**Background**
Builders of production lines load rows of fenced machine tools with one robot that travels between them. They buy it ready to bolt into their lines, as a six-axis industrial arm on a floor track. Our control cabinet, with its seven servo amplifiers, exists already and stands apart.

**Goals**
- Carry 210 kg, tool included, at a reach of 2.7 m to the wrist centre. The load's centre may lie 200 mm ahead of the tool face and 200 mm off its axis.
- Travel on a track of 12 m at 1.7 m/s or more, reached within 1 s.
- Move every arm axis at 100°/s or more.
- Turn the arm through a full circle, to serve both sides.
- Repeat a position within 0.1 mm while the carriage stands.
- Catch the carriage, or the turning arm, if a control fault drives it past its end at full speed.
- Keep hold of the workpiece if the air fails.

**Constraints**
- Tool face to ISO 9409-1-125; supply 400 V three-phase, air at 6 bar.
- Concrete floor whose height varies by up to 20 mm along the track.
- Floor strip no wider than 1.9 m, supply lines included.
- Total mass up to 7 t; no single lift on site above 1.5 t.
- Chips and coolant mist: drives and electrics to IP65.
- 400 sets a year, at a cost to make of no more than 65,000 euros without the cabinet.
- We are a foundry with a machine shop. Milling work longer than about 1.2 m fits only our router, which takes light cuts and about 2 m of length. We make no reducers or motors.

**Design reasoning**

## What the outstretched arm does to the track

The worst case is the arm stretched out sideways. The tool face stands 215 mm ahead of the wrist centre, so with the wrist tilted the load's centre lies √(415² + 200²) = 461 mm beyond it. That is 2.7 + 0.46 = 3.16 m from the turning axis. I estimate that the 1,070 kg arm has its centre 0.6 m out, and the carriage weighs 500 kg. The common centre lies (210 × 3.16 + 1,070 × 0.6) / 1,780 = 0.73 m from the track's middle. The rollers run 0.43 m out, so the machine would tip at rest. The rails must therefore hold the carriage down as well as up.

The moving mass, with plates and cables, is about 1.9 t. Reaching 1.7 m/s in 1 s takes 1,900 × 1.7 = 3.2 kN.

## Choices that set the layout

| Question | Chosen | Rejected, and why |
|---|---|---|
| Guide | Flat hardened rails, cam rollers | Profile rails with ball carriages: two bought 12 m runs work against the cost aim, while we can grind flat bar ourselves |
| Track drive | Rack and pinion | Ball screw: with a 44 mm core over 11 m it whips at about 45 rpm; a 40 mm lead needs 2,550 rpm at 1.7 m/s |
| Bed | Six bolted modules | One piece: 3.6 t, over the lift limit and too long for the router |
| Holding up the arm | Gas-loaded cylinder behind the shoulder | Counterweight: 6.3 kN m at 0.5 m takes 1,280 kg on a 1.9 t moving mass |
| Wrist motors | Behind the elbow | At the wrist: 30 kg × 9.81 × 1.2 m = 0.35 kN m, which uses up A3's margin |

## A bed in whole teeth

Each module is 159 teeth of module 4 long: 159 × 4π = 1,998 mm. Rack joints therefore fall on beam joints, and every module is the same. At 2,400 modules a year a pattern pays, so they are cast iron. Six M16 bolts and two 20 mm dowels join them.

Levelling studs carry the beams between two nuts, which can go down 8 mm and up 26 mm. The rails are 107.6 × 37.7 mm. Rails and racks lie against milled shoulders.

Four legs each hold three rollers: above, below and outside the rail. Eccentrics set the lower and side ones, so play can be taken out.

The track pinion has 32 teeth on a 10:1 gearbox. At peak it gives 62 × 10 × 0.85 / 0.064 = 8.2 kN. The motor's 3,000 rpm allow 2.0 m/s; the axis is set to 1.89 m/s.

## Torque, axis by axis

Gearing is taken at 85 %. Loads are at rest, with estimated masses of 160 kg for the link arm, 165 kg for the forearm and 85 kg for the wrist.

| Axis | Ratio | Needed, kN m | Held / peak, kN m | Speed, °/s |
|---|---|---|---|---|
| A1 | 255 | acceleration only | 4.8 / 13.0 | 123 |
| A2 | 267 | 10.5 − 6.3 = 4.2 stretched forward; about 5.0 reaching back overhead | 5.0 / 13.6 | 115 |
| A3 | 252 | 4.5 | 4.7 / 12.9 | 112 |
| A4 | 220 | 1.0 | 1.5 / 4.1 | 179 |
| A5 | 239 | 1.0 | 1.6 / 4.5 | 172 |
| A6 | 152 | 0.41 | 1.0 / 2.8 | 219 |

Without the balancer, A2 would need 10.5 kN m at rest against 5.0. The cylinder's ring area is π/4 × (55² − 36²) = 1,358 mm². At 245 bar it pulls 33 kN on a lever of 0.189 m, which gives the 6.3 kN m.

All six reducers are cycloidal, with main bearings built in. They bring little play, and the castings need no large bearing seats. A1 to A3 share one motor type and A4 to A6 another, which keeps the bought list short.

## Three shafts through one forearm

The wrist motors drive three nested shafts: tubes of 50 × 42 and 25 × 18 mm, and a 12 mm rod. The rod is weakest at its spline's neck of 9.45 mm. There 22 × 48/36 = 29 N m gives 16T/πd³ = 177 MPa, against about 520 at which tempered 42CrMo4 yields in shear. Fatigue there and at the key seat is still to be worked out. Ball bearings between the tubes steady them. I estimate the first critical speed at 6,100 rpm or more, against 4,150 rpm in use; this is to be tested.

Bevel gears turn the drive into A5 and A6. Shims set their mesh.

## Catching a runaway

At 1.89 m/s the carriage has ½ × 1,900 × 1.89² = 3.4 kJ. Its drive, if still at full force, adds 8.2 kN × 0.125 m = 1.0 kJ over the buffers' stroke. Two buffers at each end take 2.7 kJ apiece.

A1 turns 370°, so a fixed stop can't serve. A lug on the column pushes a sliding dog along a channel in the base, and past 185° drives it into a crush damper: 120 kN × 70 mm = 8.4 kJ. The stretched, loaded arm has an estimated 7.5 kJ. A motor that still pushes, on a lever of 0.294 m, adds 13.0 / 0.294 × 0.07 = 3.1 kJ, which is too much. The cabinet needs a safety circuit, apart from the motion control, that allows every arm axis less speed the nearer it comes to its end, and at any excess cuts its torque and sets its brake.

## Pieces and how they are made

| Pieces | Material | Process and what it asks |
|---|---|---|
| Beam, floor plate, carriage | Cast iron | Sand cast; the beam is milled on the router |
| Base, column, link arm, wrist body, legs | Ductile iron | Sand cast, over cores except for the legs; the link arm is cut lightly on the router |
| Forearm, swivel fork | Aluminium A356 | Cored castings; light, because they hang far out |
| Rails, racks | Steel C45 | Bar, hardened and ground; rack flanks stay unground. The teeth are cut lightly on the router; its hours for 2,400 racks and as many beams a year must be planned |
| Spur gears | 16MnCr5 | Hobbed, hardened, ground |
| Shafts, pins, tool flange | 42CrMo4 | Turned or ground from bar |
| End stops, adapter plate | S235 | Flame-cut plate |
| Motor plate, covers, boxes | Mainly aluminium 6061-T6 | Cut from plate or bar, then milled or turned |

Motors, reducers, bevel gears, bearings, rollers, seals, balancer, gripper, cable chain and hoses are bought.

## Lines from floor to tool

One chain with a 200 mm bend lies on the floor beside the bed. It ends at a bracket on the carriage, from which the arm's lines run to a sealed connector box. The harness rises through a tube of 88.9 mm bore in the hollow A1 reducer, so turning only twists it. It then follows the link arm in hoses, and a sprung retractor on the forearm takes up the tool hose.

If the air fails, springs and check valves keep the gripper shut, and a pressure switch stops the robot. Wet with coolant, the springs' grip holds about 4 × 0.15 = 0.6 kN, and full air only 9 × 0.15 = 1.4, but a workpiece of 210 − 55 = 155 kg weighs 1.5. The fingers must also catch it by its ends or a shoulder, to hold by shape; each workpiece then needs its own fingers.

## Building and servicing it

1. Anchor the floor plates; lower, level and bolt the modules.
2. Set the racks from the middle outward with a gauge rack across each joint. Their screws hold by friction. Add the deck and the guard.
3. Run the carriage on from the end; add its drive and the end stops.
4. Bolt on base and column, then the link arm and balancer, then the forearm with its wrist.
5. Fit the tool and the cables, fill the gear rooms and zero the axes.

Every roller has its own grease nipple. A lubricator feeds the rack through a felt pinion.

## Check against the brief

| Target | Verdict |
|---|---|
| 210 kg at 2.7 m | Reach met: 350 + 1,150 × cos 5° + 1,201 mm = 2.70 m, with the link arm at its limit. Load to be tested: by the estimated masses A3 has only about 5 % in hand at rest, and A2 none when it reaches back overhead. A2 needs a stronger motor, and A3 too if the weighed castings use up its margin |
| 12 m track | Met: bed of 11.99 m, with 10.8 m of travel |
| 1.7 m/s within 1 s | Met: 1.89 m/s; 8.2 kN against 3.2 |
| 100°/s | Met: slowest axis 112°/s |
| Full circle | Met: 370° |
| 0.1 mm | Not shown: the track drive's play alone is 0.4 mm until it is set; what remains must be summed with the reducers' lost motion, then tested |
| Catching a runaway | Carriage to be tested: the buffers take 5.4 kJ against 4.4; whether rollers and rails hold it down against their 80 kN must be calculated. A1 not met: its damper takes 8.4 kJ against 7.5, which leaves little margin, and only once the motor's torque is cut; before that it faces 10.6; to be tested with the safety circuit |
| Grip without air | Not met: springs give 4 kN and air 9, both too little by friction alone; shaped fingers to be tested under acceleration |
| Tool face, supply | Met: eleven M10 and a 10 mm pin on a 125 mm circle, 80 mm centring; motors for 400 V, gripper for 6 bar |
| Floor varying by 20 mm | Met: 34 mm of setting |
| Strip of 1.9 m | Met: 1.69 m |
| 7 t; lifts of 1.5 t | Met by estimate: 1.07 + 0.5 + 3.6 + 0.65 + 0.28 = 6.1 t; the complete arm is 1.07 t |
| IP65 | Gear rooms, motors and boxes are sealed; to be tested. Motors, valve terminal, pressure switch and lubricator must be ordered to IP65 |
| Cost | Not costed; served by flat rails, one repeated module and shared motors. Quotes and shop hours must be added up against 65,000 euros before release |

These weak spots stay open:
- Rack and rails run open; felt wipers, and a sheet guard on the rack's side, are all that keeps chips off. The other rail needs a guard too.
- Rack and pinion have 0.4 mm of play as cut, which must be set at the drive plate.
- The pads on A2, A3 and A5 don't take a full-speed run, and A4 and A6 have no stops. The safety circuit above must stop these axes short of their ends; whether their brakes manage that under full load is to be tested.

The model that follows lacks the circuit, the shaped fingers, a stronger motor for A2 and the second rail's guard. All four hold up its release.

design.py (build123d, millimetres) builds the pieces and their assembly, and ends with product, the parts list, where each made piece names the folder of its shop programs. Part 1 of 5:

FILE: design.py
"""Six-axis arm, 210 kg at 2.7 m, on a floor track of 12 m."""

import math
from bisect import bisect
from collections import defaultdict
from contextlib import contextmanager
from dataclasses import dataclass
from functools import cache
from itertools import accumulate

from build123d import *


UP, DOWN, AHEAD, BACK, FAR, NEAR = (Vector(v) for v in ((0, 0, 1), (0, 0, -1), (1, 0, 0), (-1, 0, 0), (0, 1, 0), (0, -1, 0)))
ZERO, CUT, BOTH = Vector(0, 0, 0), Mode.SUBTRACT, (1, -1)
PITCH = {3: 0.5, 4: 0.7, 5: 0.8, 6: 1, 8: 1.25, 10: 1.5, 12: 1.75, 16: 2, 20: 2.5, 24: 3}
CAP_HEAD = {3: (5.5, 2.5), 4: (7, 3), 5: (8.5, 4), 6: (10, 5), 8: (13, 6), 10: (16, 8), 12: (18, 10), 16: (24, 14)}  # ISO 4762: head, key
HEX_NUT = {5: (8, 4.7), 16: (24, 14.8), 20: (30, 18), 24: (36, 12)}  # across flats, height
WASHERS = {12: (13, 24, 2.5), 24: (25, 44, 4), 30: (31, 56, 4)}  # ISO 7089: bore, outside, thickness
DRAFT, STOCK, LEAD_IN = 1.5, 3, 0.5
LEAN = math.tan(math.radians(DRAFT))
TIGHT, SEAT, PLAY, PILOT_PLAY = 0.02, 0.011, 0.04, 0.06  # on a shaft: press fit, bearing seat k5, running or slip fit, large spigot
NIP, SHRINK = 0.04, 0.0006  # off a bore: seat of a drawn needle cup, or on a lip seal; share of the diameter on a gear that is shrunk on
CORD, GLAND, FRAME_CORD, GROOVE = 2, (2.6, 1.5), 3, (4, 2.3)  # O-rings, and the width and depth they lie in
# Cap screws are grade 12.9, set with thread locker; the faces that carry torque are clamped dry.


# ---------------------------------------------------------------- machined features
@dataclass
class Holes:
    """Like holes, their mouths at points on a face that looks toward way. spot: diameter and height of a counterbore over each mouth. jig: drilled after milling."""
    name: str
    points: list
    way: Vector
    d: float
    depth: float
    kind: str = "drill"
    blind: bool = False
    spot: tuple = None
    fine: float = None
    jig: bool = False


@dataclass
class Pocket:
    """A pocket that opens toward way, the middle of its floor at each point. size: length, width, corner radius. cored: the hole that is there before. groove: only so wide a strip along its outline."""
    name: str
    points: list
    way: Vector
    size: tuple
    height: float
    cored: float = 0
    fit: bool = False
    through: bool = False
    lead_in: bool = True
    groove: float = 0


def tapped(name, points, way, d, depth, blind=True, spot=None, fine=None, jig=False):
    return Holes(name, points, way, d, depth, "tap", blind, spot, fine, jig)


def oil_port(name, points, way, depth):
    """The thread of a DIN 906 plug, and the way from it into the gear room."""
    return [tapped(name, points, way, 12, 13, fine=1.5, jig=True), Holes(name, points, way, 9.5, depth, blind=True, jig=True)]


def gauge_seat(at, way, wall):
    """The thread of a zeroing cartridge, and the way for its pin."""
    return [tapped("zeroing cartridge", [Vector(at)], way, 10, 14, jig=True), Holes("gauge pin", [Vector(at)], way, 6, wall, jig=True)]


def notch(at, way):
    """The cone whose lowest point the cartridge's pin finds."""
    return Holes("zeroing notch", [Vector(at)], way, 8, 1, blind=True, jig=True)


def seat(name, at, way, d, height, cored=0, fit=True, through=False, lead_in=True):
    return Pocket(name, [Vector(at)], way, (d, d, d / 2), height, cored, fit, through, lead_in)


def spot_face(name, at, way, d, cored=0, height=STOCK + 1):
    return seat(name, at, way, d, height, cored, fit=False)


def sealed_seat(name, mouth, way, d, depth, cored=0):
    """A pilot bore, with a step at its mouth for an O-ring."""
    mouth = Vector(mouth)
    return [seat("O-ring step", mouth - way * GLAND[1], way, d + 2 * GLAND[0], GLAND[1], cored, fit=False), seat(name, mouth - way * depth, way, d, depth - GLAND[1], cored)]


def flat(name, points, way, length, width, height=STOCK + 1):
    return Pocket(name, [Vector(p) for p in points], way, (length, width, 10), height)


def facing(at, way):
    along = FAR if abs(way.X) > 0.5 else AHEAD
    return Plane(Vector(at), x_dir=along - way * along.dot(way), z_dir=way)


def spoke(at, angle):
    """On an axis along y: x points outward at this angle, y onward."""
    return Plane(Vector(at), x_dir=AHEAD.rotate(Axis.Y, -angle), z_dir=NEAR)


def arc_of(at, way, circle, angles):
    return [facing(at, way).from_local_coords(Vector(circle / 2, 0).rotate(Axis.Z, a)) for a in angles]


def ring(at, way, circle, count):
    return arc_of(at, way, circle, [360 * (k + 0.5) / count for k in range(count)])


def grid(xs, ys, zs):
    xs, ys, zs = (v if isinstance(v, (tuple, list, range)) else (v,) for v in (xs, ys, zs))
    return [Vector(x, y, z) for x in xs for y in ys for z in zs]


def pair(half, middle=0):
    return (middle - half, middle + half)


# ---------------------------------------------------------------- bought drive units
@dataclass(frozen=True)
class Motor:
    """Servomotor with brake and resolver: flange face at z = 0, shaft along +z."""
    title: str
    side: float
    length: float
    pilot: float
    circle: float
    screw: int
    flange: float
    shaft: float
    shaft_length: float
    kg: float
    rated: float
    peak: float


@dataclass(frozen=True)
class Reducer:
    """Cycloidal reducer: the carrier's output face at z = 0, the unit along +z. Bolt rings: circle, count, thread."""
    ratio: float
    carrier: float
    body: float
    rim: float
    length: float
    flange: tuple
    case_ring: tuple
    carrier_ring: tuple
    bore: float
    kg: float


LARGE = Motor("servomotor 5.5 kW at 3000 rpm, 400 V, 19 A at stall, to 5400 rpm, with 24 V brake and resolver", 186, 330, 180, 215, 12, 16, 32, 58, 27, 22, 60)
SMALL = Motor("servomotor 2.8 kW at 4500 rpm, 400 V, 9.2 A at stall, to 7000 rpm, with 24 V brake and resolver", 126, 238, 110, 145, 8, 12, 19, 40, 10, 8, 22)
TRAVEL = Motor("servomotor 6.6 kW 400 V 14 A, 3000 rpm, with 24 V brake and resolver", 150, 270, 130, 165, 10, 14, 32, 50, 22, 21, 62)
# The arm's motors give 1.15 and 0.87 N m an ampere and induce 365 V at top speed. Rated is the torque held at stall; top speed is for short moves.
MOTOR_PILOT, SUN_PLAY = 6, 1  # the motor's spigot; round the A2 and A3 input shafts, which only their motors carry
R1 = Reducer(51, 360, 420, 484, 150, (38, 60), (455, 20, 16), (300, 16, 16), 130, 115)
R2 = Reducer(267, 300, 360, 430, 150, (40, 65), (396, 24, 12), (240, 16, 16), 41, 72)
R3 = Reducer(252, 230, 280, 330, 118, (40, 65), (304, 20, 10), (190, 16, 12), 29, 40)
R4 = Reducer(87, 172, 206, 240, 85, (20, 45), (223, 16, 8), (154, 12, 10), 70, 15)
R5 = Reducer(123, 130, 176, 222, 70, (50, 62), (200, 12, 8), (106, 9, 10), 20, 11)
R6 = Reducer(164, 120, 160, 204, 58, (14, 28), (182, 12, 8), (102, 11, 10), 30, 8)
R5_ANGLES = range(-124, 125, 31)  # the neck's bore takes the rest of the ring
R6_ANGLES, CARRIER_DOWELS = range(45, 360, 30), {R5: pair(15.5) + pair(108.5), R6: [15]}
FACE_RINGS = {R1: 262, R2: 80, R3: 80, R4: 110, R5: 86, R6: 50}  # the O-ring in each carrier's face

# ---------------------------------------------------------------- axes and pose
BASE_Z, SHOULDER_OUT, SHOULDER_UP, LINK, DROP, FOREARM, FLANGE = 740, 350, 675, 1150, 41, 1200, 215
BASE_TURN = 90  # the base's cable side looks along the track
POSE = {"A1": -80, "A2": -125, "A3": 22, "A4": 0, "A5": 80, "A6": 0}
RANGE = {"A1": (-185, 185), "A2": (-140, -5), "A3": (-120, 155), "A4": (-350, 350), "A5": (-125, 125), "A6": (-350, 350)}
SPEED = {"track": 1890, "A1": 123, "A2": 115, "A3": 112, "A4": 179, "A5": 172, "A6": 219}
ZEROING = {"A1": 63, "A2": -135, "A3": 20}  # where each cartridge stands over its notch; the wrist axes at 0, the track in the first module

# ---------------------------------------------------------------- bed: y along the track, the floor at z = 0
RACK_MODULE, RACK_TEETH, RACK_LINE, RACK_WIDE, RACK_SCREW_X = 4, 159, -218, 44.2, -243
RACK_PITCH = RACK_MODULE * math.pi
MODULE, MODULES, BED_START = RACK_TEETH * RACK_PITCH, 6, -8400  # a module is 2 m, to a whole tooth
BED_END, HALF = BED_START + MODULE * MODULES, MODULE / 2
BEAM_FOOT, DECK_UNDER, DECK, SEAT_Z, RAIL_TOP = 78, 354, 370, 382.3, 420
RAIL_IN, RAIL_OUT, RAIL_SCREW_X = 335.4, 443, 362
RACK_BACK, RAIL_END, RACK_END = RACK_LINE + RACK_MODULE - RACK_WIDE, HALF - 0.05, HALF - 0.3  # short of the joint, so that the beams' milled ends meet
WEB_X, WALL_X, WEB, SHOULDER_HIGH = 386, 409, 14, 6
BEAM_WALL = [(448, BEAM_FOOT), (448, 100), (WEB_X, 105), (WEB_X, 236), (WALL_X, 262), (WALL_X, DECK), (0, DECK), (0, DECK_UNDER), (WALL_X - WEB, DECK_UNDER), (WALL_X - WEB, 268), (WEB_X - WEB, 242), (WEB_X - WEB, BEAM_FOOT)]
STATIONS, STUD_X, STUD_SPAN, CUP_FLOOR = pair(500), 436, pair(88), 116
STUD_YS = [s + y for s in STATIONS for y in STUD_SPAN]
RACK_YS, SHEET_YS, DECK_XS = range(-875, 900, 250), [62.5 * (k + 0.5) for k in range(-16, 16)], (-196, 296)
RAIL_SCREW_YS = [s * y for s in BOTH for y in (70, 210, 350, 470, 620, 760, 880, 950)]  # closer at the ends, where a lower roller lifts the rail most
RACK_SLIP = 15.5  # holes that let a rack be set 1.75 each way; its eight screws then hold 70 kN by friction, against 8 from the pinion
DECK_YS, JOINT_Z, END_RIB, END_POST, END_FOOT = pair(600) + pair(940), 322, 32, 240, (110, 180)  # end walls
JOINT_SIDE = [(280, JOINT_Z), (360, JOINT_Z), (330, 150)]
JOINT_BOLTS, JOINT_DOWELS = [Vector(s * x, 0, z) for s in BOTH for x, z in JOINT_SIDE], grid(pair(180), 0, JOINT_Z)
DOWEL_HOLE, TRACK_GAUGE_Z = 19.97, 285  # an undersize reamer, for a pressed 20 m6 dowel
BEAM_SEATS = {"right rail": ((322, 408), (RAIL_IN, 412)), "left rail": ((-408, -322), (-412, -RAIL_IN)), "rack": ((-272, -218), (RACK_BACK, -214))}  # as cast, and as milled: the rest is a shoulder
BEAM_CUTS = [
    *[flat(f"{name} seat", [((a + b) / 2, 0, SEAT_Z)], UP, b - a, MODULE + 30, SHOULDER_HIGH + 1) for name, (_, (a, b)) in BEAM_SEATS.items()],
    flat("end faces", grid(0, pair(HALF + 11), 281), UP, 850, 22, DECK - 279),
    flat("end feet", grid(pair(314), pair(HALF + 11), END_FOOT[1] + 4), DOWN, 180, 22, 76),
    RAIL_BOLTS := Holes("rail screws", grid(pair(RAIL_SCREW_X), RAIL_SCREW_YS, SEAT_Z), UP, 13.5, SEAT_Z - DECK_UNDER),
    RACK_BOLTS := Holes("rack screws", grid(RACK_SCREW_X, RACK_YS, SEAT_Z), UP, RACK_SLIP, SEAT_Z - DECK_UNDER),
    Holes("levelling studs", grid(pair(STUD_X), STUD_YS, CUP_FLOOR), UP, 22, CUP_FLOOR - BEAM_FOOT),
    *[Holes("joint bolts", [p + FAR * s * HALF for p in JOINT_BOLTS], FAR * s, 17.5, END_RIB) for s in BOTH],
    *[Holes("joint dowels", [p + FAR * s * HALF for p in JOINT_DOWELS], FAR * s, DOWEL_HOLE, END_RIB, "ream") for s in BOTH],
    notch((-WALL_X, 0, TRACK_GAUGE_Z), BACK),
    DECK_SCREWS := tapped("deck screws", grid(DECK_XS, DECK_YS, DECK), UP, 6, DECK - DECK_UNDER, blind=False)]
FOOT_X, FOOT_LONG, FOOT_TOP, FOOT_EDGE, SCOOP_FLOOR = (350, 622), 440, 40, 22, 18
FOOT_CUTS = [
    FOOT_STUDS := tapped("levelling studs", grid(STUD_X, STUD_SPAN, FOOT_TOP), UP, 20, FOOT_TOP, blind=False),
    FOOT_ANCHORS := Holes("anchors", grid(572, (-160, -20, 120), SCOOP_FLOOR), UP, 18, SCOOP_FLOOR),
    FOOT_JACK := tapped("jacking screw", grid(586, 194, FOOT_EDGE), UP, 16, FOOT_EDGE, blind=False, spot=(28, 8)),
    tapped("lifting eye", grid(555, -FOOT_LONG / 2, 13), NEAR, 12, 16, jig=True)]
TREAD, TREAD_X, STUDS, STUD_STEP, STUD_TOP, STUD_HIGH = 4.76, (-212, 318), (16, 49), (30, 40), (5, 12), 1.5
GUARD_SHEET = 1.9
GUARD = [(-227, RAIL_TOP + GUARD_SHEET / 2), (-393, RAIL_TOP + GUARD_SHEET / 2), (-393, 499), (-440, 499)]  # middle of the sheet: x, z
# Two buffers stop 1.9 t from 1.89 m/s, 3.4 kJ, in 125 of stroke with 80 kN; the drive then runs on over the plate. The controller's limits lie 20 short of them.
STOP_PLATE, STOP_BLOCK, BUFFER_D, BUFFER_LONG, BUFFER_X, BUFFER_Z = 50.8, 76.2, 125, 190, 505, 470  # end stops
# One strand of 153 links, anchored at the near end: with the carriage at the far buffers, three links of the upper run are left.
CHAIN_X, CHAIN_WIDE, CHAIN_HIGH, CHAIN_PITCH, CHAIN_BEND, CHAIN_END, CHAIN_LINKS = 840, 344, 80, MODULE / 25, 200, -88, 22
CHAIN_START, CHAIN_RUNS, CHAIN_TOP = BED_START + 240, 5, CHAIN_HIGH + 2 * CHAIN_BEND
CHAIN_ANCHORS = grid(pair(202, CHAIN_X), CHAIN_START - 45, SCOOP_FLOOR)

# ---------------------------------------------------------------- carriage
CARRIAGE_Z, CARRIAGE_HALF, CARRIAGE_WIDE = (590, 690), 550, 555
LEG_X, LEG_Y, LEG_HALF, LEG_FOOT, LEG_WALL = (446, 548), 360, 110, 200, 30
ROLLER_D, ROLLER_WIDE, ROLLER_STUD, ECCENTRIC, THROW = 72, 29, 24, 28, 1  # the lower and the side rollers are set by eccentrics
# The holder's ground shank fits an H7 bore. Its lower nut clamps the roller's inner ring and a washer against its shoulder; its upper nut then draws that washer against the leg
# with 35 kN, which holds 150 N m by friction, against 18 from the eccentric. Both side rollers of a pair are set with preload, so that no play is left
SIDE_ROLLER, HOLDER_D, JOURNAL, HOLDER_THREAD, LEG_RIB = Vector(RAIL_OUT + ROLLER_D / 2, 0, 390), 40, 30, (24, 1.5), 510
WINDOW_Z, NUT_SEAT, HOLDER_TOP = (371, SIDE_ROLLER.Z + ROLLER_WIDE + WASHERS[30][2]), 620, 660
HOLDER_FOOT = [(HOLDER_THREAD[0], WINDOW_Z[0] + 1, SIDE_ROLLER.Z + 1), (JOURNAL - TIGHT, SIDE_ROLLER.Z + 1, WINDOW_Z[1])]  # thread, journal: diameter, from, to
HOLDER_BODY = [(HOLDER_D - TIGHT, WINDOW_Z[1], CARRIAGE_Z[0] - 2), (HOLDER_THREAD[0], CARRIAGE_Z[0] - 2, HOLDER_TOP - 18), (20, HOLDER_TOP - 18, HOLDER_TOP)]  # shank, threaded stem, head for a tommy bar
GREASE_Z, GREASE_PORT_OUT = 450, 55
GREASE_GROOVE, HOLDER_RELIEF = (HOLDER_D - 3, *pair(2, GREASE_Z)), (21.7, SIDE_ROLLER.Z - 2, SIDE_ROLLER.Z + 1)
TOP_ROLLERS, LOW_ROLLER = grid(LEG_X[0], pair(57), RAIL_TOP + ROLLER_D / 2), Vector(LEG_X[0], 0, SEAT_Z - ROLLER_D / 2)  # the top roller takes the hole nearer the carriage's end
LEG_TIP, LEG_KNEE = 80, 420
LEG_SLANT = math.asin((LEG_HALF - LEG_TIP) / (LEG_KNEE - LEG_FOOT - LEG_TIP))
LEG_FLANKS, FLANK_OUT = [Vector(0, s * math.cos(LEG_SLANT), -math.sin(LEG_SLANT)) for s in BOTH], LEG_HALF - (LEG_KNEE - LOW_ROLLER.Z) * math.sin(LEG_SLANT)
PINION_TEETH, FELT_TEETH, DRIVE_Y, FELT_Y, DRIVE_Z, DRIVE_PLATE, GEARBOX_RATIO = 32, 18, -450, -320, 494, 19.05, 10
PINION_X, FELT_X = (RACK_LINE + RACK_MODULE * z / 2 for z in (PINION_TEETH, FELT_TEETH))
PLATE_UNDER, GEARBOX_FOOT, GEARBOX_NECK = CARRIAGE_Z[0] - DRIVE_PLATE, 430, 144
BASE_BOLTS = [(x, y) for a, b in ((370, 280), (280, 370)) for x in pair(a) for y in pair(b)]
BASE_PINS = [(350, 350), (-350, -350)]
LEG_SCREW_XS, LEG_SCREW_YS, LEG_DOWEL_X = (470, 522), pair(68), 496
CARRIAGE_CUTS = [
    flat("underside", grid(0, pair(275), CARRIAGE_Z[0]), DOWN, 1140, 580),
    DRIVER_SCREWS := tapped("chain bracket", grid((470, 520), pair(70), CARRIAGE_Z[0]), DOWN, 8, 18),
    flat("top", grid(0, pair(275), CARRIAGE_Z[1]), UP, 910, 580),
    LEG_SCREWS := Holes("leg screws", grid([s * x for s in BOTH for x in LEG_SCREW_XS], [s * LEG_Y + y for s in BOTH for y in LEG_SCREW_YS], NUT_SEAT), UP, 17.5, NUT_SEAT - CARRIAGE_Z[0], spot=(26, 5)),
    Holes("leg dowels", grid(pair(LEG_DOWEL_X), [s * LEG_Y + y for s in BOTH for y in LEG_SCREW_YS], CARRIAGE_Z[0]), DOWN, 10, 12, "ream", True),
    HOLDER_WAYS := Holes("holder ways", [Vector(s * SIDE_ROLLER.X, y + s * THROW, NUT_SEAT) for s in BOTH for y in pair(LEG_Y)], UP, 25, NUT_SEAT - CARRIAGE_Z[0], spot=(46, 5)),
    CABLE_CLAMPS := tapped("cable clamps", [Vector(520, -195, CARRIAGE_Z[0]), Vector(412, -300, CARRIAGE_Z[0])], DOWN, 8, 18),
    DRIVE_SCREWS := Holes("drive plate", grid((-258, -42), (-472, -300), CARRIAGE_Z[1] - 18), UP, 14.5, 82, spot=(22, 18)),  # oversize, to set the backlash; with the arm on, it is reset at the gearbox's screws
    ARM_BOLTS := tapped("arm bolts", [Vector(x, y, CARRIAGE_Z[1]) for x, y in BASE_BOLTS], UP, 24, 48),
    ARM_PINS := Holes("arm pins", [Vector(x, y, CARRIAGE_Z[1]).rotate(Axis.Z, BASE_TURN) for x, y in BASE_PINS], UP, DOWEL_HOLE, 30, "ream", True),
    BRACKET_SCREWS := tapped("box bracket", grid((-380, -130, 130, 380), -505, CARRIAGE_Z[1]), UP, 8, 14)]
LEG_CUTS = [
    flat("roller face", [(LEG_X[0], 0, 395)], BACK, 250, 430),
    Holes("roller stud", TOP_ROLLERS, BACK, ROLLER_STUD, LEG_WALL, "ream"),
    seat("eccentric seat", LOW_ROLLER + (LEG_WALL, THROW, 0), BACK, ECCENTRIC, LEG_WALL, through=True),
    Pocket("roller window", grid(LEG_RIB + 2, 0, sum(WINDOW_Z) / 2), BACK, (96, WINDOW_Z[1] - WINDOW_Z[0], 10), LEG_RIB + 2 - LEG_X[0]),
    WIPER_SCREWS := tapped("wiper screws", grid(LEG_X[0], pair(101.5), (445, 475)), BACK, 6, 16),
    flat("head", [(497, 0, CARRIAGE_Z[0])], UP, 130, 250, 7),
    tapped("head screws", grid(LEG_SCREW_XS, LEG_SCREW_YS, CARRIAGE_Z[0]), UP, 16, 29),
    LEG_DOWELS := Holes("head dowels", grid(LEG_DOWEL_X, LEG_SCREW_YS, CARRIAGE_Z[0]), UP, 10, 10, "ream", True),
    HOLDER_BORE := Holes("holder bore", grid(SIDE_ROLLER.X, THROW, CARRIAGE_Z[0]), UP, HOLDER_D, CARRIAGE_Z[0] - WINDOW_Z[1]),
    # One nipple for each roller: that on the rib feeds the holder's groove, those on the flanks a tube to the end of each stud.
    RIB_NIPPLE := tapped("grease nipple", grid(LEG_RIB, THROW, GREASE_Z), AHEAD, 10, LEG_RIB - SIDE_ROLLER.X - HOLDER_D / 2, blind=False, fine=1, jig=True),
    *(LEG_NIPPLES := [tapped("grease nipple", [LOW_ROLLER + AHEAD * (LEG_WALL / 2) + way * FLANK_OUT], way, 10, 12, fine=1, jig=True) for way in LEG_FLANKS]),
    *[Holes("grease way", nipple.points, nipple.way, 6, round(FLANK_OUT - GREASE_PORT_OUT), blind=True, jig=True) for nipple in LEG_NIPPLES],
    GREASE_PORTS := tapped("grease ports", [LOW_ROLLER + AHEAD * LEG_WALL + way * GREASE_PORT_OUT for way in LEG_FLANKS], AHEAD, 10, 17, fine=1, jig=True),
    *(TRACK_GAUGE := gauge_seat((LEG_X[0] + LEG_WALL, 0, TRACK_GAUGE_Z), AHEAD, LEG_WALL))]
HOLDER_CUTS = [
    Holes("tommy hole", grid(HOLDER_BODY[2][0] / 2, 0, HOLDER_TOP - 9), AHEAD, 8, HOLDER_BODY[2][0]),
    *(HOLDER_PLUG := oil_port("grease way", grid(0, -THROW, HOLDER_FOOT[0][1]), DOWN, GREASE_Z + 2 - HOLDER_FOOT[0][1])),
    Holes("grease inlet", grid(GREASE_GROOVE[0] / 2, 0, GREASE_Z), AHEAD, 3, GREASE_GROOVE[0] / 2),
    Holes("grease outlet", grid(JOURNAL / 2, -THROW, SIDE_ROLLER.Z + ROLLER_WIDE / 2), AHEAD, 3, JOURNAL / 2)]
GEARBOX_HOLES = grid(pair(55), pair(86), 0)
DRIVE_PLATE_CUTS = [
    tapped("carriage screws", [Vector(p.X, p.Y, CARRIAGE_Z[0]) for p in DRIVE_SCREWS.points], UP, 12, DRIVE_PLATE, blind=False),
    GEARBOX_SCREWS := tapped("gearbox", [p + (PINION_X, DRIVE_Y, PLATE_UNDER) for p in GEARBOX_HOLES], DOWN, 10, DRIVE_PLATE, blind=False),
    PUMP_SCREWS := tapped("lubricator", grid(-325, pair(70, DRIVE_Y), PLATE_UNDER), DOWN, 8, DRIVE_PLATE, blind=False),
    tapped("felt pinion", grid(FELT_X, FELT_Y, PLATE_UNDER), DOWN, 12, DRIVE_PLATE, blind=False)]
BRACKET_SHEET, BOX_SHEET, BRACKET_Y, CHAIN_BRACKET_WIDE, BOX_BRACKET_WIDE = 4.76, 6.35, -445, 220, 880
CHAIN_BRACKET = [(450, CARRIAGE_Z[0] - BRACKET_SHEET / 2), (620, CARRIAGE_Z[0] - BRACKET_SHEET / 2), (620, CHAIN_TOP + BRACKET_SHEET / 2), (1015, CHAIN_TOP + BRACKET_SHEET / 2)]
CHAIN_SCREWS = tapped("chain end", grid(pair(160, CHAIN_X), (CHAIN_END + 20, CHAIN_END + 60), CHAIN_TOP), UP, 8, 22)
BOX_BRACKET = [(-540, CARRIAGE_Z[1] + BOX_SHEET / 2), (BRACKET_Y + BOX_SHEET / 2, CARRIAGE_Z[1] + BOX_SHEET / 2), (BRACKET_Y + BOX_SHEET / 2, 960)]  # y, z
PANEL, PANEL_SHEET, PANEL_Z, BOX_WALL, JUNCTION_X, JUNCTION_Z = (410, 240, 80), 4.76, 905, 3, 340, 875
BOX_FEET, PANEL_HOLES = [(x, z) for x in pair(165) for z in (-80, 35)], [p for p in grid((-198, 0, 198), (-113, 0, 113), 0) if p.length]
HARNESS = [(-24, 6, 22), (-4, 24, 22), (4, -26, 12), (26, -8, 12), (22, 16, 12), (-17, -20, 12)]  # each line's place in the cable way, and its diameter
PANEL_PLUGS = [(-145, 10, 90), (-65, 10, 90), (105, -20, 0), (105, -80, 0)]  # x, z, turn
PANEL_PORTS, PORT_RING, PORT_HIGH = [(x, z) for x in (95, 145) for z in (40, 85)], 18, 26  # two spare and plugged, then air for the gripper and for the lance
JUNCTION_HOLES = [(x, z) for x in pair(85) for z in pair(72)]

# ---------------------------------------------------------------- base and column: z up from the base's underside
BASE_HALF, BASE_FOOT, BASE_ROOF, A1_FACE = 415, 30, 190, 220
BASE_ROWS = [(20, 354, 3.2), (100, 306, 3), (165, 260, 2.6), (198, 222, 2.2)]  # z, half width, fullness
BASE_WALL, TUBE_D, TUBE_END, TUBE_Z, HARNESS_WAY, CROWN_Z = 13, 100, 96, (194, 446), 86, 770
FORK_POCKET = (pair(54), (102, 168))
# The lug slides the dog along its channel, tangent to its own path, and past 185 degrees drives it into a damper: 70 of stroke at 120 kN, 8.4 kJ.
TOWER_X, TOWER_HALF, TOWER_STEP, TOWER_TOP, LID = (-388, -246), 230, 235, 285, 19.05
CHANNEL_X, CHANNEL_FLOOR, DAMPER, DAMPER_AT = (-351.5, -262), 183, (50, 110), (-294, 209)
DOG, DOG_SPINE, DOG_HALF, DOG_SLIDE = (88.9, 88, 101.6), -322, 16, 67
DOG_X, CHANNEL_HALF = sum(CHANNEL_X) / 2, DOG_HALF + DOG_SLIDE + DAMPER[1]
LUG_THICK, LUG_TIP, LUG_HALF, A1_GAUGE_R = 19.05, 315, 22, 272
DRAIN_R, DRAIN_Z = 118, 208
BASE_CUTS = [
    flat("feet", grid(pair(320), pair(320), 0), DOWN, 230, 230),
    A1_CARRIER := Holes("carrier screws", ring((0, 0, BASE_ROOF), DOWN, *R1.carrier_ring[:2]), DOWN, 17.5, A1_FACE - BASE_ROOF + 8, spot=(26, 6)),
    spot_face("neck", (0, 0, A1_FACE + 5), UP, 430),
    seat("carrier pilot", (0, 0, A1_FACE), UP, R1.carrier, 5),
    seat("seal seat", (0, 0, BASE_ROOF - 6), UP, 120, A1_FACE - BASE_ROOF + 6, through=True),
    Holes("bolts", [Vector(x, y, BASE_FOOT - 2) for x, y in BASE_BOLTS], UP, 25, BASE_FOOT - 2, spot=(46, 3)),
    Holes("pins", [Vector(x, y, BASE_FOOT) for x, y in BASE_PINS], UP, 20.1, BASE_FOOT, "ream"),
    Pocket("drain groove", grid(DRAIN_R - 30, 0, A1_FACE - 3), UP, (76, 16, 6), 3), Holes("drain", grid(DRAIN_R, 0, A1_FACE - 3), UP, 9.5, A1_FACE - DRAIN_Z + 2, blind=True),
    *(A1_DRAIN := oil_port("A1 drain", grid(206, 0, DRAIN_Z), AHEAD, 208 - DRAIN_R)),
    flat("tower top", grid(-338, 0, TOWER_TOP), UP, 120, 2 * TOWER_HALF + 10),
    Pocket("channel", grid(DOG_X, 0, CHANNEL_FLOOR), UP, (CHANNEL_X[1] - CHANNEL_X[0], 2 * CHANNEL_HALF, 12), TOWER_TOP - CHANNEL_FLOOR),
    *[tapped("damper", grid(DAMPER_AT[0], s * (TOWER_HALF - 4), DAMPER_AT[1]), FAR * s, 12, TOWER_HALF - 4 - CHANNEL_HALF, blind=False, jig=True) for s in BOTH],
    LID_SCREWS := tapped("stop lid", grid(-366, pair(45) + pair(135), TOWER_TOP) + grid(-318, pair(TOWER_HALF - 22), TOWER_TOP), UP, 12, 24)]
SKIRT_R, SKIRT_Z, DECK_Z, A1_MOTOR_Z = 245, A1_FACE + R1.flange[1], 432, 470
A1_MODULE, A1_TEETH = 2.5, (24, 120)
A1_MOTOR_Y = A1_MODULE * sum(A1_TEETH) / 2
SPINE_ROWS = [(-490, 558, 652, -48, 84, 3), (-420, 502, 674, -55, 100, 3.5), (-320, 436, 668, -60, 110, 4), (-230, 392, 672, -62, 114, 4), (-100, 380, 692, -63, 116, 4), (30, 380, 728, -64, 116, 4),
              (130, 378, 800, -66, 114, 4), (240, 376, 850, -72, 112, 4), (330, 402, 860, -74, 110, 4), (430, 460, 830, -70, 104, 3.5), (500, 540, 780, -60, 95, 3)]  # x, z from, z to, far side, near side, fullness
SPINE_WALL, DRUM_R, DRUM_Y, A2_FACE = 12, 222, (-120, 90), -185
SHOULDER = Vector(SHOULDER_OUT, 0, SHOULDER_UP)
BALANCER_Y, PIVOT, CRANK, EYE_FACE, PIN_D, PIN_OUT = -270, Vector(-447, 0, 605), 195, -237, 40, 92
EYE_BEARING = (PIN_D, 80, 28)  # sealed spherical roller bearings, greased for life: C 98 kN, against a pull of 24 to 33
PIN_SEAT, PIVOT_SEAT = 24, 46  # the rod's pin is held at both ends, the cylinder's at one
BOSS_END, BOSS_BORE = 66, 108  # core hole
BUMPER_D, BUMPER_LONG, PEG, OVERRUN = 50, 30, (46, 54), 1  # the link arm's pegs meet the buffers so many degrees past the range; A4 and A6 turn freely
A2_STOP_R, A2_PEG, A2_STOP_TOP, A2_GAUGE_R, A2_GAUGE_ANGLE, A3_STOP_R, A3_STOP_TOP, A3_GAUGE_R = 248, -146, -172, 238, -120, 200, -198, 181
BUMPER_GAP = PEG[1] / 2 + BUMPER_LONG - 6  # from the peg's middle to the buffer's seat, less the draft of both


def stop_spokes(at, angles):
    """Where the peg stands at each of its two buffers, and the sense in which it arrives."""
    return [(spoke(at, angle + s * OVERRUN), s) for angle, s in zip(angles, (-1, 1))]


def bumper_seats(spokes, radius, top):
    out = -top - BUMPER_D / 2 - 2
    return [tapped("buffer", [plane.from_local_coords((radius, s * (BUMPER_GAP + out * LEAN), out))], (NEAR * LEAN - plane.y_dir * s).normalized(), 10, 18, jig=True) for plane, s in spokes]


def motor_seat(motor, at, way, hole, wall):
    deep = MOTOR_PILOT + 1
    return [*sealed_seat("motor pilot", at, way, motor.pilot, deep), seat("shaft way", Vector(at) - way * wall, way, hole, wall - deep, fit=False, through=True)]


def motor_screws(motor, at, way, depth=22, blind=True):
    return tapped("motor screws", ring(at, way, motor.circle, 4), way, motor.screw, depth, blind)


def case_screws(reducer, at, way, depth):
    return tapped("reducer screws", ring(at, way, *reducer.case_ring[:2]), way, reducer.case_ring[2], depth)


def pin_seat(at, depth, lead_in=True):
    at = Vector(at) + FAR * (EYE_FACE + depth)
    return [seat("pin seat", at, NEAR, PIN_D, depth, lead_in=lead_in), tapped("pin screw", [at], NEAR, 16, 33, blind=False)]


RDC_AT, RDC, RDC_WALL, RDC_FLOOR, RDC_LID, BOARD, BOARD_POST = Vector(-215, 78, 585), (190.5, 127, 44.45), 10, 10, 6.35, (150, 90), 10  # resolver box
RDC_FEET, BOARD_HOLES, RDC_LID_HOLES = grid(pair(50), pair(25), 0), grid((-70, 0, 70), pair(40), 0), grid(pair(90), pair(58), 0)
A2_STOPS = stop_spokes(SHOULDER, [A2_PEG - a for a in RANGE["A2"][::-1]])
HOSE_PADS, TWIN_RINGS, HARNESS_HOSE = [(Vector(-130, 0, 708), UP), (Vector(0, -248, 415), NEAR)], (135, 200), 48
A1_GAUGE_AT = Vector(-A1_GAUGE_R, 0, 345).rotate(Axis.Z, -ZEROING["A1"])
COLUMN_CUTS = [
    spot_face("skirt", (0, 0, SKIRT_Z), DOWN, 510, 400),
    *sealed_seat("A1 reducer bore", (0, 0, SKIRT_Z), DOWN, R1.body, 376 - SKIRT_Z, R1.body - 2 * STOCK),
    Pocket("notches", arc_of((0, 0, 316), DOWN, 2 * (SKIRT_R + 8), range(0, 360, 18)), DOWN, (44, 44, 22), 316 - SKIRT_Z, 30),
    seat("cable tube seat", (0, 0, TUBE_Z[1]), DOWN, TUBE_END, TUBE_Z[1] - DECK_Z, HARNESS_WAY),
    A1_CASE := case_screws(R1, (0, 0, SKIRT_Z), DOWN, 33),
    spot_face("A2 face", SHOULDER + FAR * DRUM_Y[0], NEAR, 446, 340),
    *sealed_seat("A2 reducer bore", SHOULDER + FAR * DRUM_Y[0], NEAR, R2.body, 50, R2.body - 2 * STOCK),
    A2_CASE := case_screws(R2, SHOULDER + FAR * DRUM_Y[0], NEAR, 24),
    *(A2_BUMPERS := bumper_seats(A2_STOPS, A2_STOP_R, A2_STOP_TOP)),
    *(A1_GAUGE := gauge_seat(A1_GAUGE_AT, UP, 26)),
    notch(spoke(SHOULDER, A2_GAUGE_ANGLE - ZEROING["A2"]).from_local_coords((A2_GAUGE_R, 0, -A2_STOP_TOP)), NEAR),
    *[flat("hose pad", [at], way, 150, 60) for at, way in HOSE_PADS],
    *(TWIN_SCREWS := [tapped("hose clamp", [at + AHEAD * x for x in pair(50)], way, 8, 12) for at, way in HOSE_PADS]),
    spot_face("balancer boss", PIVOT + FAR * EYE_FACE, NEAR, 140, height=10), *pin_seat(PIVOT, PIVOT_SEAT),
    spot_face("A2 motor pad", SHOULDER + FAR * DRUM_Y[1], FAR, 290), *motor_seat(LARGE, SHOULDER + FAR * DRUM_Y[1], FAR, 70, 34),
    A2_MOTOR := motor_screws(LARGE, SHOULDER + FAR * DRUM_Y[1], FAR),
    COLUMN_EARTH := tapped("earth", [SHOULDER + (-114, DRUM_Y[1], 0)], FAR, 6, 12),
    flat("box pad", [RDC_AT], FAR, 160, 110),
    RDC_SCREWS := tapped("box screws", [facing(RDC_AT, FAR).from_local_coords(p) for p in RDC_FEET], FAR, 5, 12),
    flat("A1 motor pad", [(0, A1_MOTOR_Y + 10, A1_MOTOR_Z)], UP, 216, 212, 9), *motor_seat(LARGE, (0, A1_MOTOR_Y, A1_MOTOR_Z), UP, 70, 52),
    A1_MOTOR := motor_screws(LARGE, (0, A1_MOTOR_Y, A1_MOTOR_Z), UP),
    A1_OIL := tapped("A1 oil plug", grid(0, -170, 445), UP, 12, 445 - DECK_Z, blind=False, spot=(24, 6)),
    A2_OIL := tapped("A2 oil plugs", grid(SHOULDER_OUT, 76, pair(190, SHOULDER_UP)), FAR, 12, 18, blind=False, spot=(24, 3))]

# ---------------------------------------------------------------- link arm: x from A2 to A3, z toward the balancer
LINK_PARTING, LINK_WALL, A3_FACE, LINK_TIP = 226, 11, -220, LINK + 190
LINK_ROWS = [(-20, -185, 180, 200, 300, 3), (60, -204, 188, 196, 366, 3.5), (150, -203, 186, 190, 394, 4), (265, -185, 158, 185, 396, 4), (400, -160, 134, 180, 386, 4), (530, -144, 123, 178, 372, 4),
             (665, -136, 120, 178, 360, 4), (800, -136, 123, 184, 350, 4), (935, -144, 131, 208, 340, 4), (1040, -156, 150, 218, 330, 4), (1150, -160, 160, 219, 312, 4)]  # x, front, back, inner side, outer side, fullness
HUBS = [(0, 208, 140, -A2_FACE - 5, 222, 292), (LINK, 170, 125, -A3_FACE - 5, 250, 326)]  # x, radius, recess radius; how far out: face, recess floor, rim
EAR_R, EAR_Y, CLAMP_PADS, BLOCK_PAD = 62, (-298, -323), [(300, -402), (880, -352)], (590, -374)
RIM_NOTCH = ((LINK - 148, LINK - 70), pair(58))  # in the rim of the elbow's recess, where the harness comes out
HUB_PADS = [Vector(25, -220, 0), Vector(LINK - 15, -248, 0)]
LINK_CUTS = [
    *[cut for (x, r, _, face, _, _), unit in zip(HUBS, (R2, R3)) for cut in (spot_face("hub face", (x, -face, 0), FAR, 2 * r + 8), seat("carrier pilot", (x, -face - 5, 0), FAR, unit.carrier, 5))],
    Pocket("end of the lug", grid(LINK_TIP + 12, -270, 0), FAR, (24, 90, 10), 56, 18),
    A2_CARRIER := Holes("A2 carrier screws", ring((0, -220, 0), NEAR, *R2.carrier_ring[:2]), NEAR, 17.5, 35, spot=(26, 4)),
    A3_CARRIER := Holes("A3 carrier screws", ring((LINK, -248, 0), NEAR, *R3.carrier_ring[:2]), NEAR, 13.5, 28, spot=(20, 4)),
    flat("clamp pads", [(x, y, 0) for x, y in CLAMP_PADS], NEAR, 70, 150),
    CLAMP_SCREWS := tapped("clamp screws", [Vector(x, y, z) for x, y in CLAMP_PADS for z in pair(50)], NEAR, 8, 12),
    flat("junction pad", [(*BLOCK_PAD, 20)], NEAR, 90, 150),
    BLOCK_SCREWS := tapped("junction screws", grid(BLOCK_PAD[0], BLOCK_PAD[1], pair(50, 20)), NEAR, 8, 12),
    flat("harness pads", HUB_PADS, NEAR, 128, 46),
    HUB_SCREWS := tapped("harness clamps", [p + AHEAD * x for p in HUB_PADS for x in pair(50)], NEAR, 8, 12),
    LINK_EARTH := tapped("earth", [HUB_PADS[0] + UP * 60], NEAR, 6, 12, spot=(20, 4)),
    *(A2_GAUGE := gauge_seat(spoke(ZERO, A2_GAUGE_ANGLE).from_local_coords((A2_GAUGE_R, 0, LINK_PARTING + 14)), NEAR, 54)),
    *(A3_GAUGE := gauge_seat((LINK + A3_GAUGE_R, -LINK_PARTING - 40, 0), NEAR, 48)),
    seat("pin head bore", (0, EYE_FACE, CRANK), NEAR, 52, EYE_FACE - EAR_Y[1]), *pin_seat((0, 0, CRANK), PIN_SEAT, False)]

# ---------------------------------------------------------------- forearm: x along A4, from under A3
FOREARM_X, MOTOR_PLATE, FOREARM_WALL, BULKHEAD = (-178, 768), 19.05, 12, (-102, -78)
FOREARM_ROWS = [(-181, -168, 203, -135, 135, 7), (-90, -165, 204, -135, 135, 6), (0, -160, 200, -134, 134, 5), (150, -146, 178, -128, 128, 3.5), (300, -132, 147, -122, 122, 2.6),
                (450, -121, 126, -119, 119, 2.1), (600, -118, 119, -118, 118, 2), (771, -121, 121, -121, 121, 2)]  # x, z from, z to, far side, near side, fullness
ELBOW, ELBOW_Y, RAIL_PADS, RAIL_Z = Vector(0, 0, DROP), (A3_FACE + R3.flange[1], 150), (-150, 210), 217
GEAR_MODULE, GEAR_WIDE, MOTOR_TEETH = 2, 18, {"A4": 30, "A5": 36, "A6": 36}
WHEELS = {"A4": (76, -128, 50), "A5": (70, -150.1, 25), "A6": (48, -172.2, 12)}  # teeth, rear face, shaft
THRUST, SHIM, END_PLAY = 4, 0.5, 0.1  # a needle thrust bearing with its washers; each bevel's shim, picked from 0.3 to 0.7 to set its mesh
BALL_BEARINGS = {"6010": (50, 80, 16), "16005": (25, 47, 8), "61701": (12, 18, 4), "61805": (25, 37, 7), "61820": (100, 125, 13), "61905": (25, 42, 9)}  # bore, outside, width
THRUST_BEARINGS, SHIMS = {12: 26, 15: 28, 30: 47}, {22: 32, 25: 30, 30: 47, 50: 56}  # bore: outside
SHAFTS = {"A4": (WHEELS["A4"][1], 812, 42), "A5": (WHEELS["A5"][1], FOREARM - 85, 18), "A6": (-188, FOREARM - 49, 0)}  # from, to, and the tube's bore, sized to H8
SPLINES = {"A4": (1, 48, 42, 11), "A5": (0.5, 48, 30, 7), "A6": (0.5, 22, 30, 7), "A6 input": (0.6, 23)}  # at each nose, a slip fit: module, teeth, length, and the neck that the hob runs out in
COVE = 6.35 / 2
SHAFT_SEATS, RUNNING = {"A4": -72, "A5": -84, "A6": -113}, 0.03  # where the seat of wheel, seal and bearing ends; beyond it the shaft is f7, but for its bearings' seats
# Each inner shaft runs in the tube round it on sealed ball bearings. They are pressed on k5 seats and slide in the tube, so they take no thrust.
# The first critical speed of the three shafts is 7900 rpm, and 6100 with two noses loose in their splines; the fastest runs at 4150.
STEADIES = {"A5": ("61905", (-97, 475, 799)), "A6": ("61701", (-122, 270, 665, 1055))}  # size, rear faces
SHAFT_THRUSTS = {"A5": 30, "A6": 12}  # between each wheel and the end of the tube ahead of it
SHAFT_SEALS = {"A4": (50, 72, 8), "A5": (25, 42, 7), "A6": (12, 18, 5)}  # they close the gear room's front: in the bulkhead, and in the mouth of each tube
SEAL_TRACKS = {axis: (mouth + 1, mouth + 1 + SHAFT_SEALS[axis][2]) for axis, mouth in (("A4", BULKHEAD[0] + 18), ("A5", SHAFTS["A4"][0]), ("A6", SHAFTS["A5"][0]))}
SEAL_FLOOR, SEAL_BOSS, BULKHEAD_HOLE = SEAL_TRACKS["A4"][1], -68, 64
MOTOR_DROP = GEAR_MODULE * (MOTOR_TEETH["A6"] + WHEELS["A6"][0]) / 2
MOTOR_SIDE = math.sqrt((GEAR_MODULE * (MOTOR_TEETH["A4"] + WHEELS["A4"][0]) / 2) ** 2 - MOTOR_DROP ** 2)
MOTOR_X = FOREARM_X[0] - MOTOR_PLATE
WRIST_MOTORS = {"A4": Vector(MOTOR_X, MOTOR_SIDE, -MOTOR_DROP), "A5": Vector(MOTOR_X, -MOTOR_SIDE, -MOTOR_DROP), "A6": Vector(MOTOR_X, 0, MOTOR_DROP)}
PLATE_HOLES = [(y, z) for half, z in ((121, 0), (120, 100), (80, 184), (40, -156)) for y in pair(half)]
KEY, KEY_LONG = 5, 16  # DIN 6885; the hollow shafts have no wall for a larger one, and the 12 shaft takes one size over its own for its 29 N m
HOUSING_X, HOUSING_R, HOUSING_FLOOR, SPIGOT, HOUSING_RING = (FOREARM_X[1], 900), 121, 792, 150, (180, 12)
A3_STOPS, A3_PORT_Y, A3_PORTS = stop_spokes(ELBOW, [a + 180 for a in RANGE["A3"]]), -101, ((211, UP), (-163.5, DOWN))
PLATE_DOWELS, A4_SEAL, HOUSING_SEAM, A4_PORT_X = grid(FOREARM_X[0], pair(124), 50), (65, 85, 10), 832, 847
FOREARM_CUTS = [
    flat("rear face", [(FOREARM_X[0], 0, 17)], BACK, 300, 400),
    PLATE_GROOVE := Pocket("seal groove", grid(FOREARM_X[0] + GROOVE[1], 0, 14), BACK, (228, 324, 46), GROOVE[1], groove=GROOVE[0]),
    seat("shaft bearing", (BULKHEAD[0] + 18, 0, 0), BACK, 80 - NIP, 18, BULKHEAD_HOLE),
    seat("shaft seal", (SEAL_FLOOR, 0, 0), BACK, SHAFT_SEALS["A4"][1], SEAL_FLOOR - BULKHEAD[0] - 18, BULKHEAD_HOLE),
    PLATE_SCREWS := tapped("motor plate", [Vector(FOREARM_X[0], y, z) for y, z in PLATE_HOLES], BACK, 8, 19),
    FOREARM_DOWELS := Holes("plate dowels", PLATE_DOWELS, BACK, 10, 10, "ream", True),
    spot_face("front face", (FOREARM_X[1], 0, 0), AHEAD, 260, 130),
    seat("wrist pilot", (FOREARM_X[1] - 6, 0, 0), AHEAD, SPIGOT, 6, 140),
    HOUSING_SCREWS := tapped("wrist screws", ring((FOREARM_X[1], 0, 0), AHEAD, *HOUSING_RING), AHEAD, 10, 24),
    spot_face("A3 face", ELBOW + FAR * ELBOW_Y[0], NEAR, 338, 260),
    *sealed_seat("A3 reducer bore", ELBOW + FAR * ELBOW_Y[0], NEAR, R3.body, -100 - ELBOW_Y[0], R3.body - 2 * STOCK),
    seat("seal seat", ELBOW + FAR * -84, NEAR, 47, 15, through=True),
    A3_CASE := case_screws(R3, ELBOW + FAR * ELBOW_Y[0], NEAR, 23),
    *(A3_BUMPERS := bumper_seats(A3_STOPS, A3_STOP_R, A3_STOP_TOP)),
    notch(spoke(ELBOW, ZEROING["A3"]).from_local_coords((A3_GAUGE_R, 0, -A3_STOP_TOP)), NEAR),
    *(A3_OIL := [cut for z, way in A3_PORTS for cut in oil_port("A3 oil", grid(0, A3_PORT_Y, z), way, abs(z - DROP) - 130)]),
    spot_face("A3 motor pad", ELBOW + FAR * ELBOW_Y[1], FAR, 280), *motor_seat(LARGE, ELBOW + FAR * ELBOW_Y[1], FAR, 70, 36),
    A3_MOTOR := motor_screws(LARGE, ELBOW + FAR * ELBOW_Y[1], FAR),
    FOREARM_EARTH := tapped("earth", [ELBOW + (-112, ELBOW_Y[1], 0)], FAR, 6, 12),
    flat("rail pads", grid(RAIL_PADS, 0, RAIL_Z), UP, 70, 120, 6),
    RAIL_SCREWS := tapped("retractor rail", grid(RAIL_PADS, pair(30), RAIL_Z), UP, 8, 18)]
MOTOR_PLATE_CUTS = [
    seat("shaft bearing", (FOREARM_X[0] - 10, 0, 0), AHEAD, 32, 10), seat("shaft end", (FOREARM_X[0] - 12, 0, 0), AHEAD, 26, 2, fit=False),
    *[cut for at in WRIST_MOTORS.values() for cut in motor_seat(SMALL, at, BACK, 80, MOTOR_PLATE)],
    Holes("forearm screws", [Vector(MOTOR_X, y, z) for y, z in PLATE_HOLES], BACK, 9, MOTOR_PLATE),
    Holes("dowels", PLATE_DOWELS, AHEAD, 10, 12, "ream", True),
    *(WRIST_MOTOR_SCREWS := {axis: motor_screws(SMALL, at, BACK, 12) for axis, at in WRIST_MOTORS.items()}).values(),
    OIL_PLUG := tapped("oil plug", grid(MOTOR_X, 0, 159), BACK, 12, MOTOR_PLATE, blind=False)]
HOUSING_CUTS = [Holes("forearm screws", ring((HOUSING_FLOOR, 0, 0), AHEAD, *HOUSING_RING), AHEAD, 11, HOUSING_FLOOR - HOUSING_X[0]), A4_CASE := case_screws(R4, (HOUSING_X[1], 0, 0), AHEAD, 18),
                *(A4_OIL := [tapped("A4 oil", [Vector(A4_PORT_X, 0, 0) + way * (R4.rim / 2)], way, 12, (R4.rim - R4.body) / 2, blind=False, fine=1.5) for way in (UP, DOWN)])]
RETRACTOR_RAIL, RETRACTOR_X, RETRACTOR_Z, HOSE = 9.53, (-30, 470), 345, 60
RETRACTOR_SCREWS = tapped("retractor", grid((RETRACTOR_X[0] + 20, RETRACTOR_X[1] - 20), pair(76), RAIL_Z + RETRACTOR_RAIL), UP, 8, RETRACTOR_RAIL, blind=False)
ELBOW_CLAMP = Vector(-108, -105, RAIL_Z + RETRACTOR_RAIL)
ELBOW_SCREWS = tapped("harness clamp", [ELBOW_CLAMP + AHEAD * x for x in pair(50)], UP, 8, RETRACTOR_RAIL, blind=False)

# ---------------------------------------------------------------- wrist: about the wrist centre
A4_FACE = HOUSING_X[1] + R4.flange[1] - FOREARM
NECK_FLANGE, HEAD_R, HEAD_Y, A5_FACE = (A4_FACE - 4, -228), 67, (-58, 49), 46
NECK_ROWS = [(-232, -68, 68, -66, 66, 2), (-200, -60, 60, -56, 60, 2.4), (-165, -56, 56, -50, 57, 2.8), (-110, -52, 52, -48, 56, 3), (-20, -50, 50, -47, 55, 3)]
BIG_BEVEL, SMALL_BEVEL = (2.5, 28, 10), (2.5, 16, 9)  # module, teeth, face
SIDE_TEETH, SIDE_GEAR_Y, CHEEK_Y, CHEEK_FLOOR, DISC_Y, COVER = (62, 43), (-100, -82), (-104, -60), -78, (52, A5_FACE + R5.flange[0]), 12.7
NOSE_X, NOSE_R, DISC_R, A6_FACE = GEAR_MODULE * sum(SIDE_TEETH) / 2, 34, 120, 200
A6_SEAT, OVAL = A6_FACE - R6.flange[1], ((0, 0, 90), (100, 0, 70))
COVER_HOLES = [(x, z) for x, half in ((-70, 38), (0, 78), (75, 62), (148, 37)) for z in pair(half)]
NECK_BEARINGS, NECK_WAY = (46, 62, 78), 81  # from the wrist centre: the faces of the two bearings
BEVEL_BACK, BEVEL_HUB = 23.75, 48  # from a small bevel's apex
THRUST_FACE, A5_GEAR_BACK = BEVEL_HUB + END_PLAY + THRUST + SHIM, A5_FACE - END_PLAY - THRUST - SHIM
PINION_BEARINGS, PINION_SPACER = {"61905": (32, 41), "61805": (71, 78)}, (25, 29, 41, 71)  # inside the A5 pinion they carry the A6 pinion; the first takes its thrust

NOSE_BEARING, RETAINER = (NOSE_X + BEVEL_BACK + SHIM, NOSE_X + BEVEL_BACK + SHIM + 8), (42, 70, 1.9)
CONE, A5_BUMPER, A5_GAUGE_X, A6_GAUGE_X, A6_LUG = ((36, NOSE_X - 8), (88, 134)), (25, 8), -135, (A6_FACE + FLANGE) / 2, (106, 121)
CONE_WAYS = [Vector(CONE[0][0] - CONE[1][0], 0, s * (CONE[1][1] - CONE[0][1])).normalized() for s in BOTH]
WRIST_BODY_CUTS = [
    spot_face("flange face", (NECK_FLANGE[0], 0, 0), BACK, 256, 70), seat("carrier pilot", (A4_FACE, 0, 0), BACK, R4.carrier, 4, 70),
    *[seat(name, (-x, 0, 0), BACK, d, -x - A4_FACE, before, lead_in=d == NECK_WAY) for name, x, d, before in (("bevel way", 24, 75, 70), ("bearing seat", NECK_BEARINGS[0], 80, 75), ("neck bore", NECK_BEARINGS[2], NECK_WAY, 80))],
    Holes("carrier screws", ring((A4_FACE, 0, 0), BACK, *R4.carrier_ring[:2]), BACK, 11, NECK_FLANGE[1] - A4_FACE),
    spot_face("A5 face", (0, HEAD_Y[1], 0), FAR, 150), seat("A5 carrier pilot", (0, A5_FACE, 0), FAR, R5.carrier, 3),
    seat("gear room", (0, -41, 0), FAR, 82, A5_FACE + 41),
    A5_CARRIER := tapped("A5 carrier screws", arc_of((0, A5_FACE, 0), FAR, R5.carrier_ring[0], R5_ANGLES), FAR, 10, 18),
    A5_DOWELS := Holes("A5 dowels", arc_of((0, A5_FACE, 0), FAR, R5.carrier_ring[0], CARRIER_DOWELS[R5]), FAR, 10, 10, "ream", True),
    notch((A5_GAUGE_X, 49, 0), FAR),
    *(A4_GAUGE := gauge_seat((NECK_FLANGE[1], R4.case_ring[0] / 2, 0), AHEAD, NECK_FLANGE[1] - NECK_FLANGE[0])),
    *(NECK_SCREWS := [tapped("holder thread", [Vector(-195, 0, 0) + way * 58], way, 6, 13, spot=(12, 3)) for way in (UP, DOWN)]),
    spot_face("bearing face", (0, HEAD_Y[0], 0), NEAR, 150), seat("support bearing", (0, -41, 0), NEAR, 52 - NIP, 17, through=True)]
FORK_CUTS = [
    spot_face("A5 face", (0, DISC_Y[1], 0), FAR, 244, 160), *sealed_seat("A5 reducer bore", (0, DISC_Y[1], 0), FAR, R5.body, DISC_Y[1] - DISC_Y[0], R5.body - 2 * STOCK),
    A5_CASE := case_screws(R5, (0, DISC_Y[1], 0), FAR, 20),
    flat("cover face", [(40, CHEEK_Y[0], 0)], NEAR, 280, 200),
    *[seat("gear room", (x, CHEEK_FLOOR, 0), NEAR, GEAR_MODULE * z + 10, CHEEK_FLOOR - CHEEK_Y[0], fit=False) for x, z in zip((0, NOSE_X), SIDE_TEETH)],
    seat("sleeve seat", (0, CHEEK_Y[1], 0), NEAR, 48, 18, through=True), seat("sleeve seat", (NOSE_X, CHEEK_Y[1], 0), NEAR, 48, 18),
    seat("sleeve pilot", (NOSE_X, 0, 0), NEAR, 45, -CHEEK_Y[1], lead_in=False),
    COVER_SCREWS := tapped("cover screws", [Vector(x, CHEEK_Y[0], z) for x, z in COVER_HOLES], NEAR, 6, 14),
    spot_face("A6 face", (A6_SEAT, 0, 0), AHEAD, 210, 140), *sealed_seat("A6 reducer bore", (A6_SEAT, 0, 0), AHEAD, R6.body, A6_SEAT - 140),
    seat("retainer seat", (NOSE_BEARING[1], 0, 0), AHEAD, RETAINER[1] + 2, 140 - NOSE_BEARING[1], fit=False),
    seat("bevel bearing", (NOSE_BEARING[0], 0, 0), AHEAD, 47, 8), seat("bevel room", (NOSE_X, 0, 0), AHEAD, 44.2, NOSE_BEARING[0] - NOSE_X, fit=False),
    RETAINER_SCREWS := tapped("retainer", ring((NOSE_BEARING[1], 0, 0), AHEAD, 60, 4), AHEAD, 4, 10, jig=True),
    *(A6_OIL := oil_port("A6 oil", grid(138, DISC_Y[1] - 6, pair(39)), FAR, 36)),
    *(A5_BUMPERS := [tapped("buffer", [Vector(112, 0, math.copysign(57, way.Z)) - way * 1.5], way, 8, 11, jig=True) for way in CONE_WAYS]),
    *(A5_GAUGE := gauge_seat((A5_GAUGE_X, DISC_Y[1] - 6, 0), FAR, 28)),
    A6_GAUGE := tapped("zeroing cartridge", grid(A6_GAUGE_X, A6_LUG[1], 0), FAR, 10, A6_LUG[1] - A6_LUG[0], blind=False, jig=True),
    A6_CASE := case_screws(R6, (A6_SEAT, 0, 0), AHEAD, 18)]
FLANGE_CUTS = [  # ISO 9409-1-125-11-M10
    A6_CARRIER := Holes("carrier screws", arc_of((FLANGE - 10.5, 0, 0), AHEAD, R6.carrier_ring[0], R6_ANGLES), AHEAD, 11, 4.5, spot=(17, 10.5)),
    A6_DOWEL := Holes("carrier dowel", arc_of((FLANGE, 0, 0), AHEAD, R6.carrier_ring[0], CARRIER_DOWELS[R6]), AHEAD, 10, FLANGE - A6_FACE, "ream"),
    FLANGE_PLUG := tapped("plug", grid(FLANGE - 8, 0, 0), AHEAD, 12, 10, blind=False, fine=1.5),
    notch((A6_GAUGE_X, 80, 0), FAR),
    TOOL_SCREWS := tapped("tool screws", arc_of((FLANGE, 0, 0), AHEAD, 125, range(120, 450, 30)), AHEAD, 10, 18, blind=False),
    TOOL_PIN := Holes("tool pin", arc_of((FLANGE, 0, 0), AHEAD, 125, [90]), AHEAD, 10, 8, "ream", True)]

# ---------------------------------------------------------------- tool: x along A6
ADAPTER_X, TOOL_PLATE, GRIPPER_Z, GRIPPER, JAW_STROKE, FINGER = (FLANGE, 280), 25.4, -250, (200, 280, 300), 40, (110, 25.4, 152.4)
TOOL_FACE, TOOL_HOSE_Z, TOOL_WAY, VALVES_Z = ADAPTER_X[1] + TOOL_PLATE, 190, 44, 180
TOOL_LINES = [(9, TOOL_HOSE_Z + 5, 12), (-9, TOOL_HOSE_Z + 5, 12), (0, TOOL_HOSE_Z - 10, 9)]  # y, z, diameter: the gripper's air, the lance's air, the bus
ADAPTER_CUTS = [
    ADAPTER_SCREWS := Holes("flange screws", [p + AHEAD * 26 for p in TOOL_SCREWS.points], AHEAD, 11, 26),
    TOOL_PLATE_SCREWS := tapped("tool plate", ring((ADAPTER_X[1], 0, 0), AHEAD, 168, 8), AHEAD, 10, 24),
    Holes("pin", TOOL_PIN.points, BACK, 10, 14, "ream", True)]
TOOL_PLATE_CUTS = [
    Holes("adapter screws", [p + AHEAD * TOOL_PLATE for p in TOOL_PLATE_SCREWS.points], AHEAD, 11, TOOL_PLATE),
    GRIPPER_SCREWS := Holes("gripper screws", grid(ADAPTER_X[1], pair(80), pair(80, GRIPPER_Z)), BACK, 13.5, TOOL_PLATE),
    VALVE_SCREWS := tapped("valve terminal", grid(TOOL_FACE, pair(70), pair(70, VALVES_Z)), AHEAD, 8, 16),
    HOSE_END_SCREWS := tapped("hose holder", grid(ADAPTER_X[1], pair(50), TOOL_HOSE_Z), BACK, 8, 16),
    LANCE_SEAT := tapped("blow lance", grid(ADAPTER_X[1] + TOOL_PLATE / 2, -110, -200), NEAR, 12, 20)]
FINGER_CUTS = [Holes("jaw screws", grid(20, 0, pair(40)), NEAR, 11, FINGER[1])]
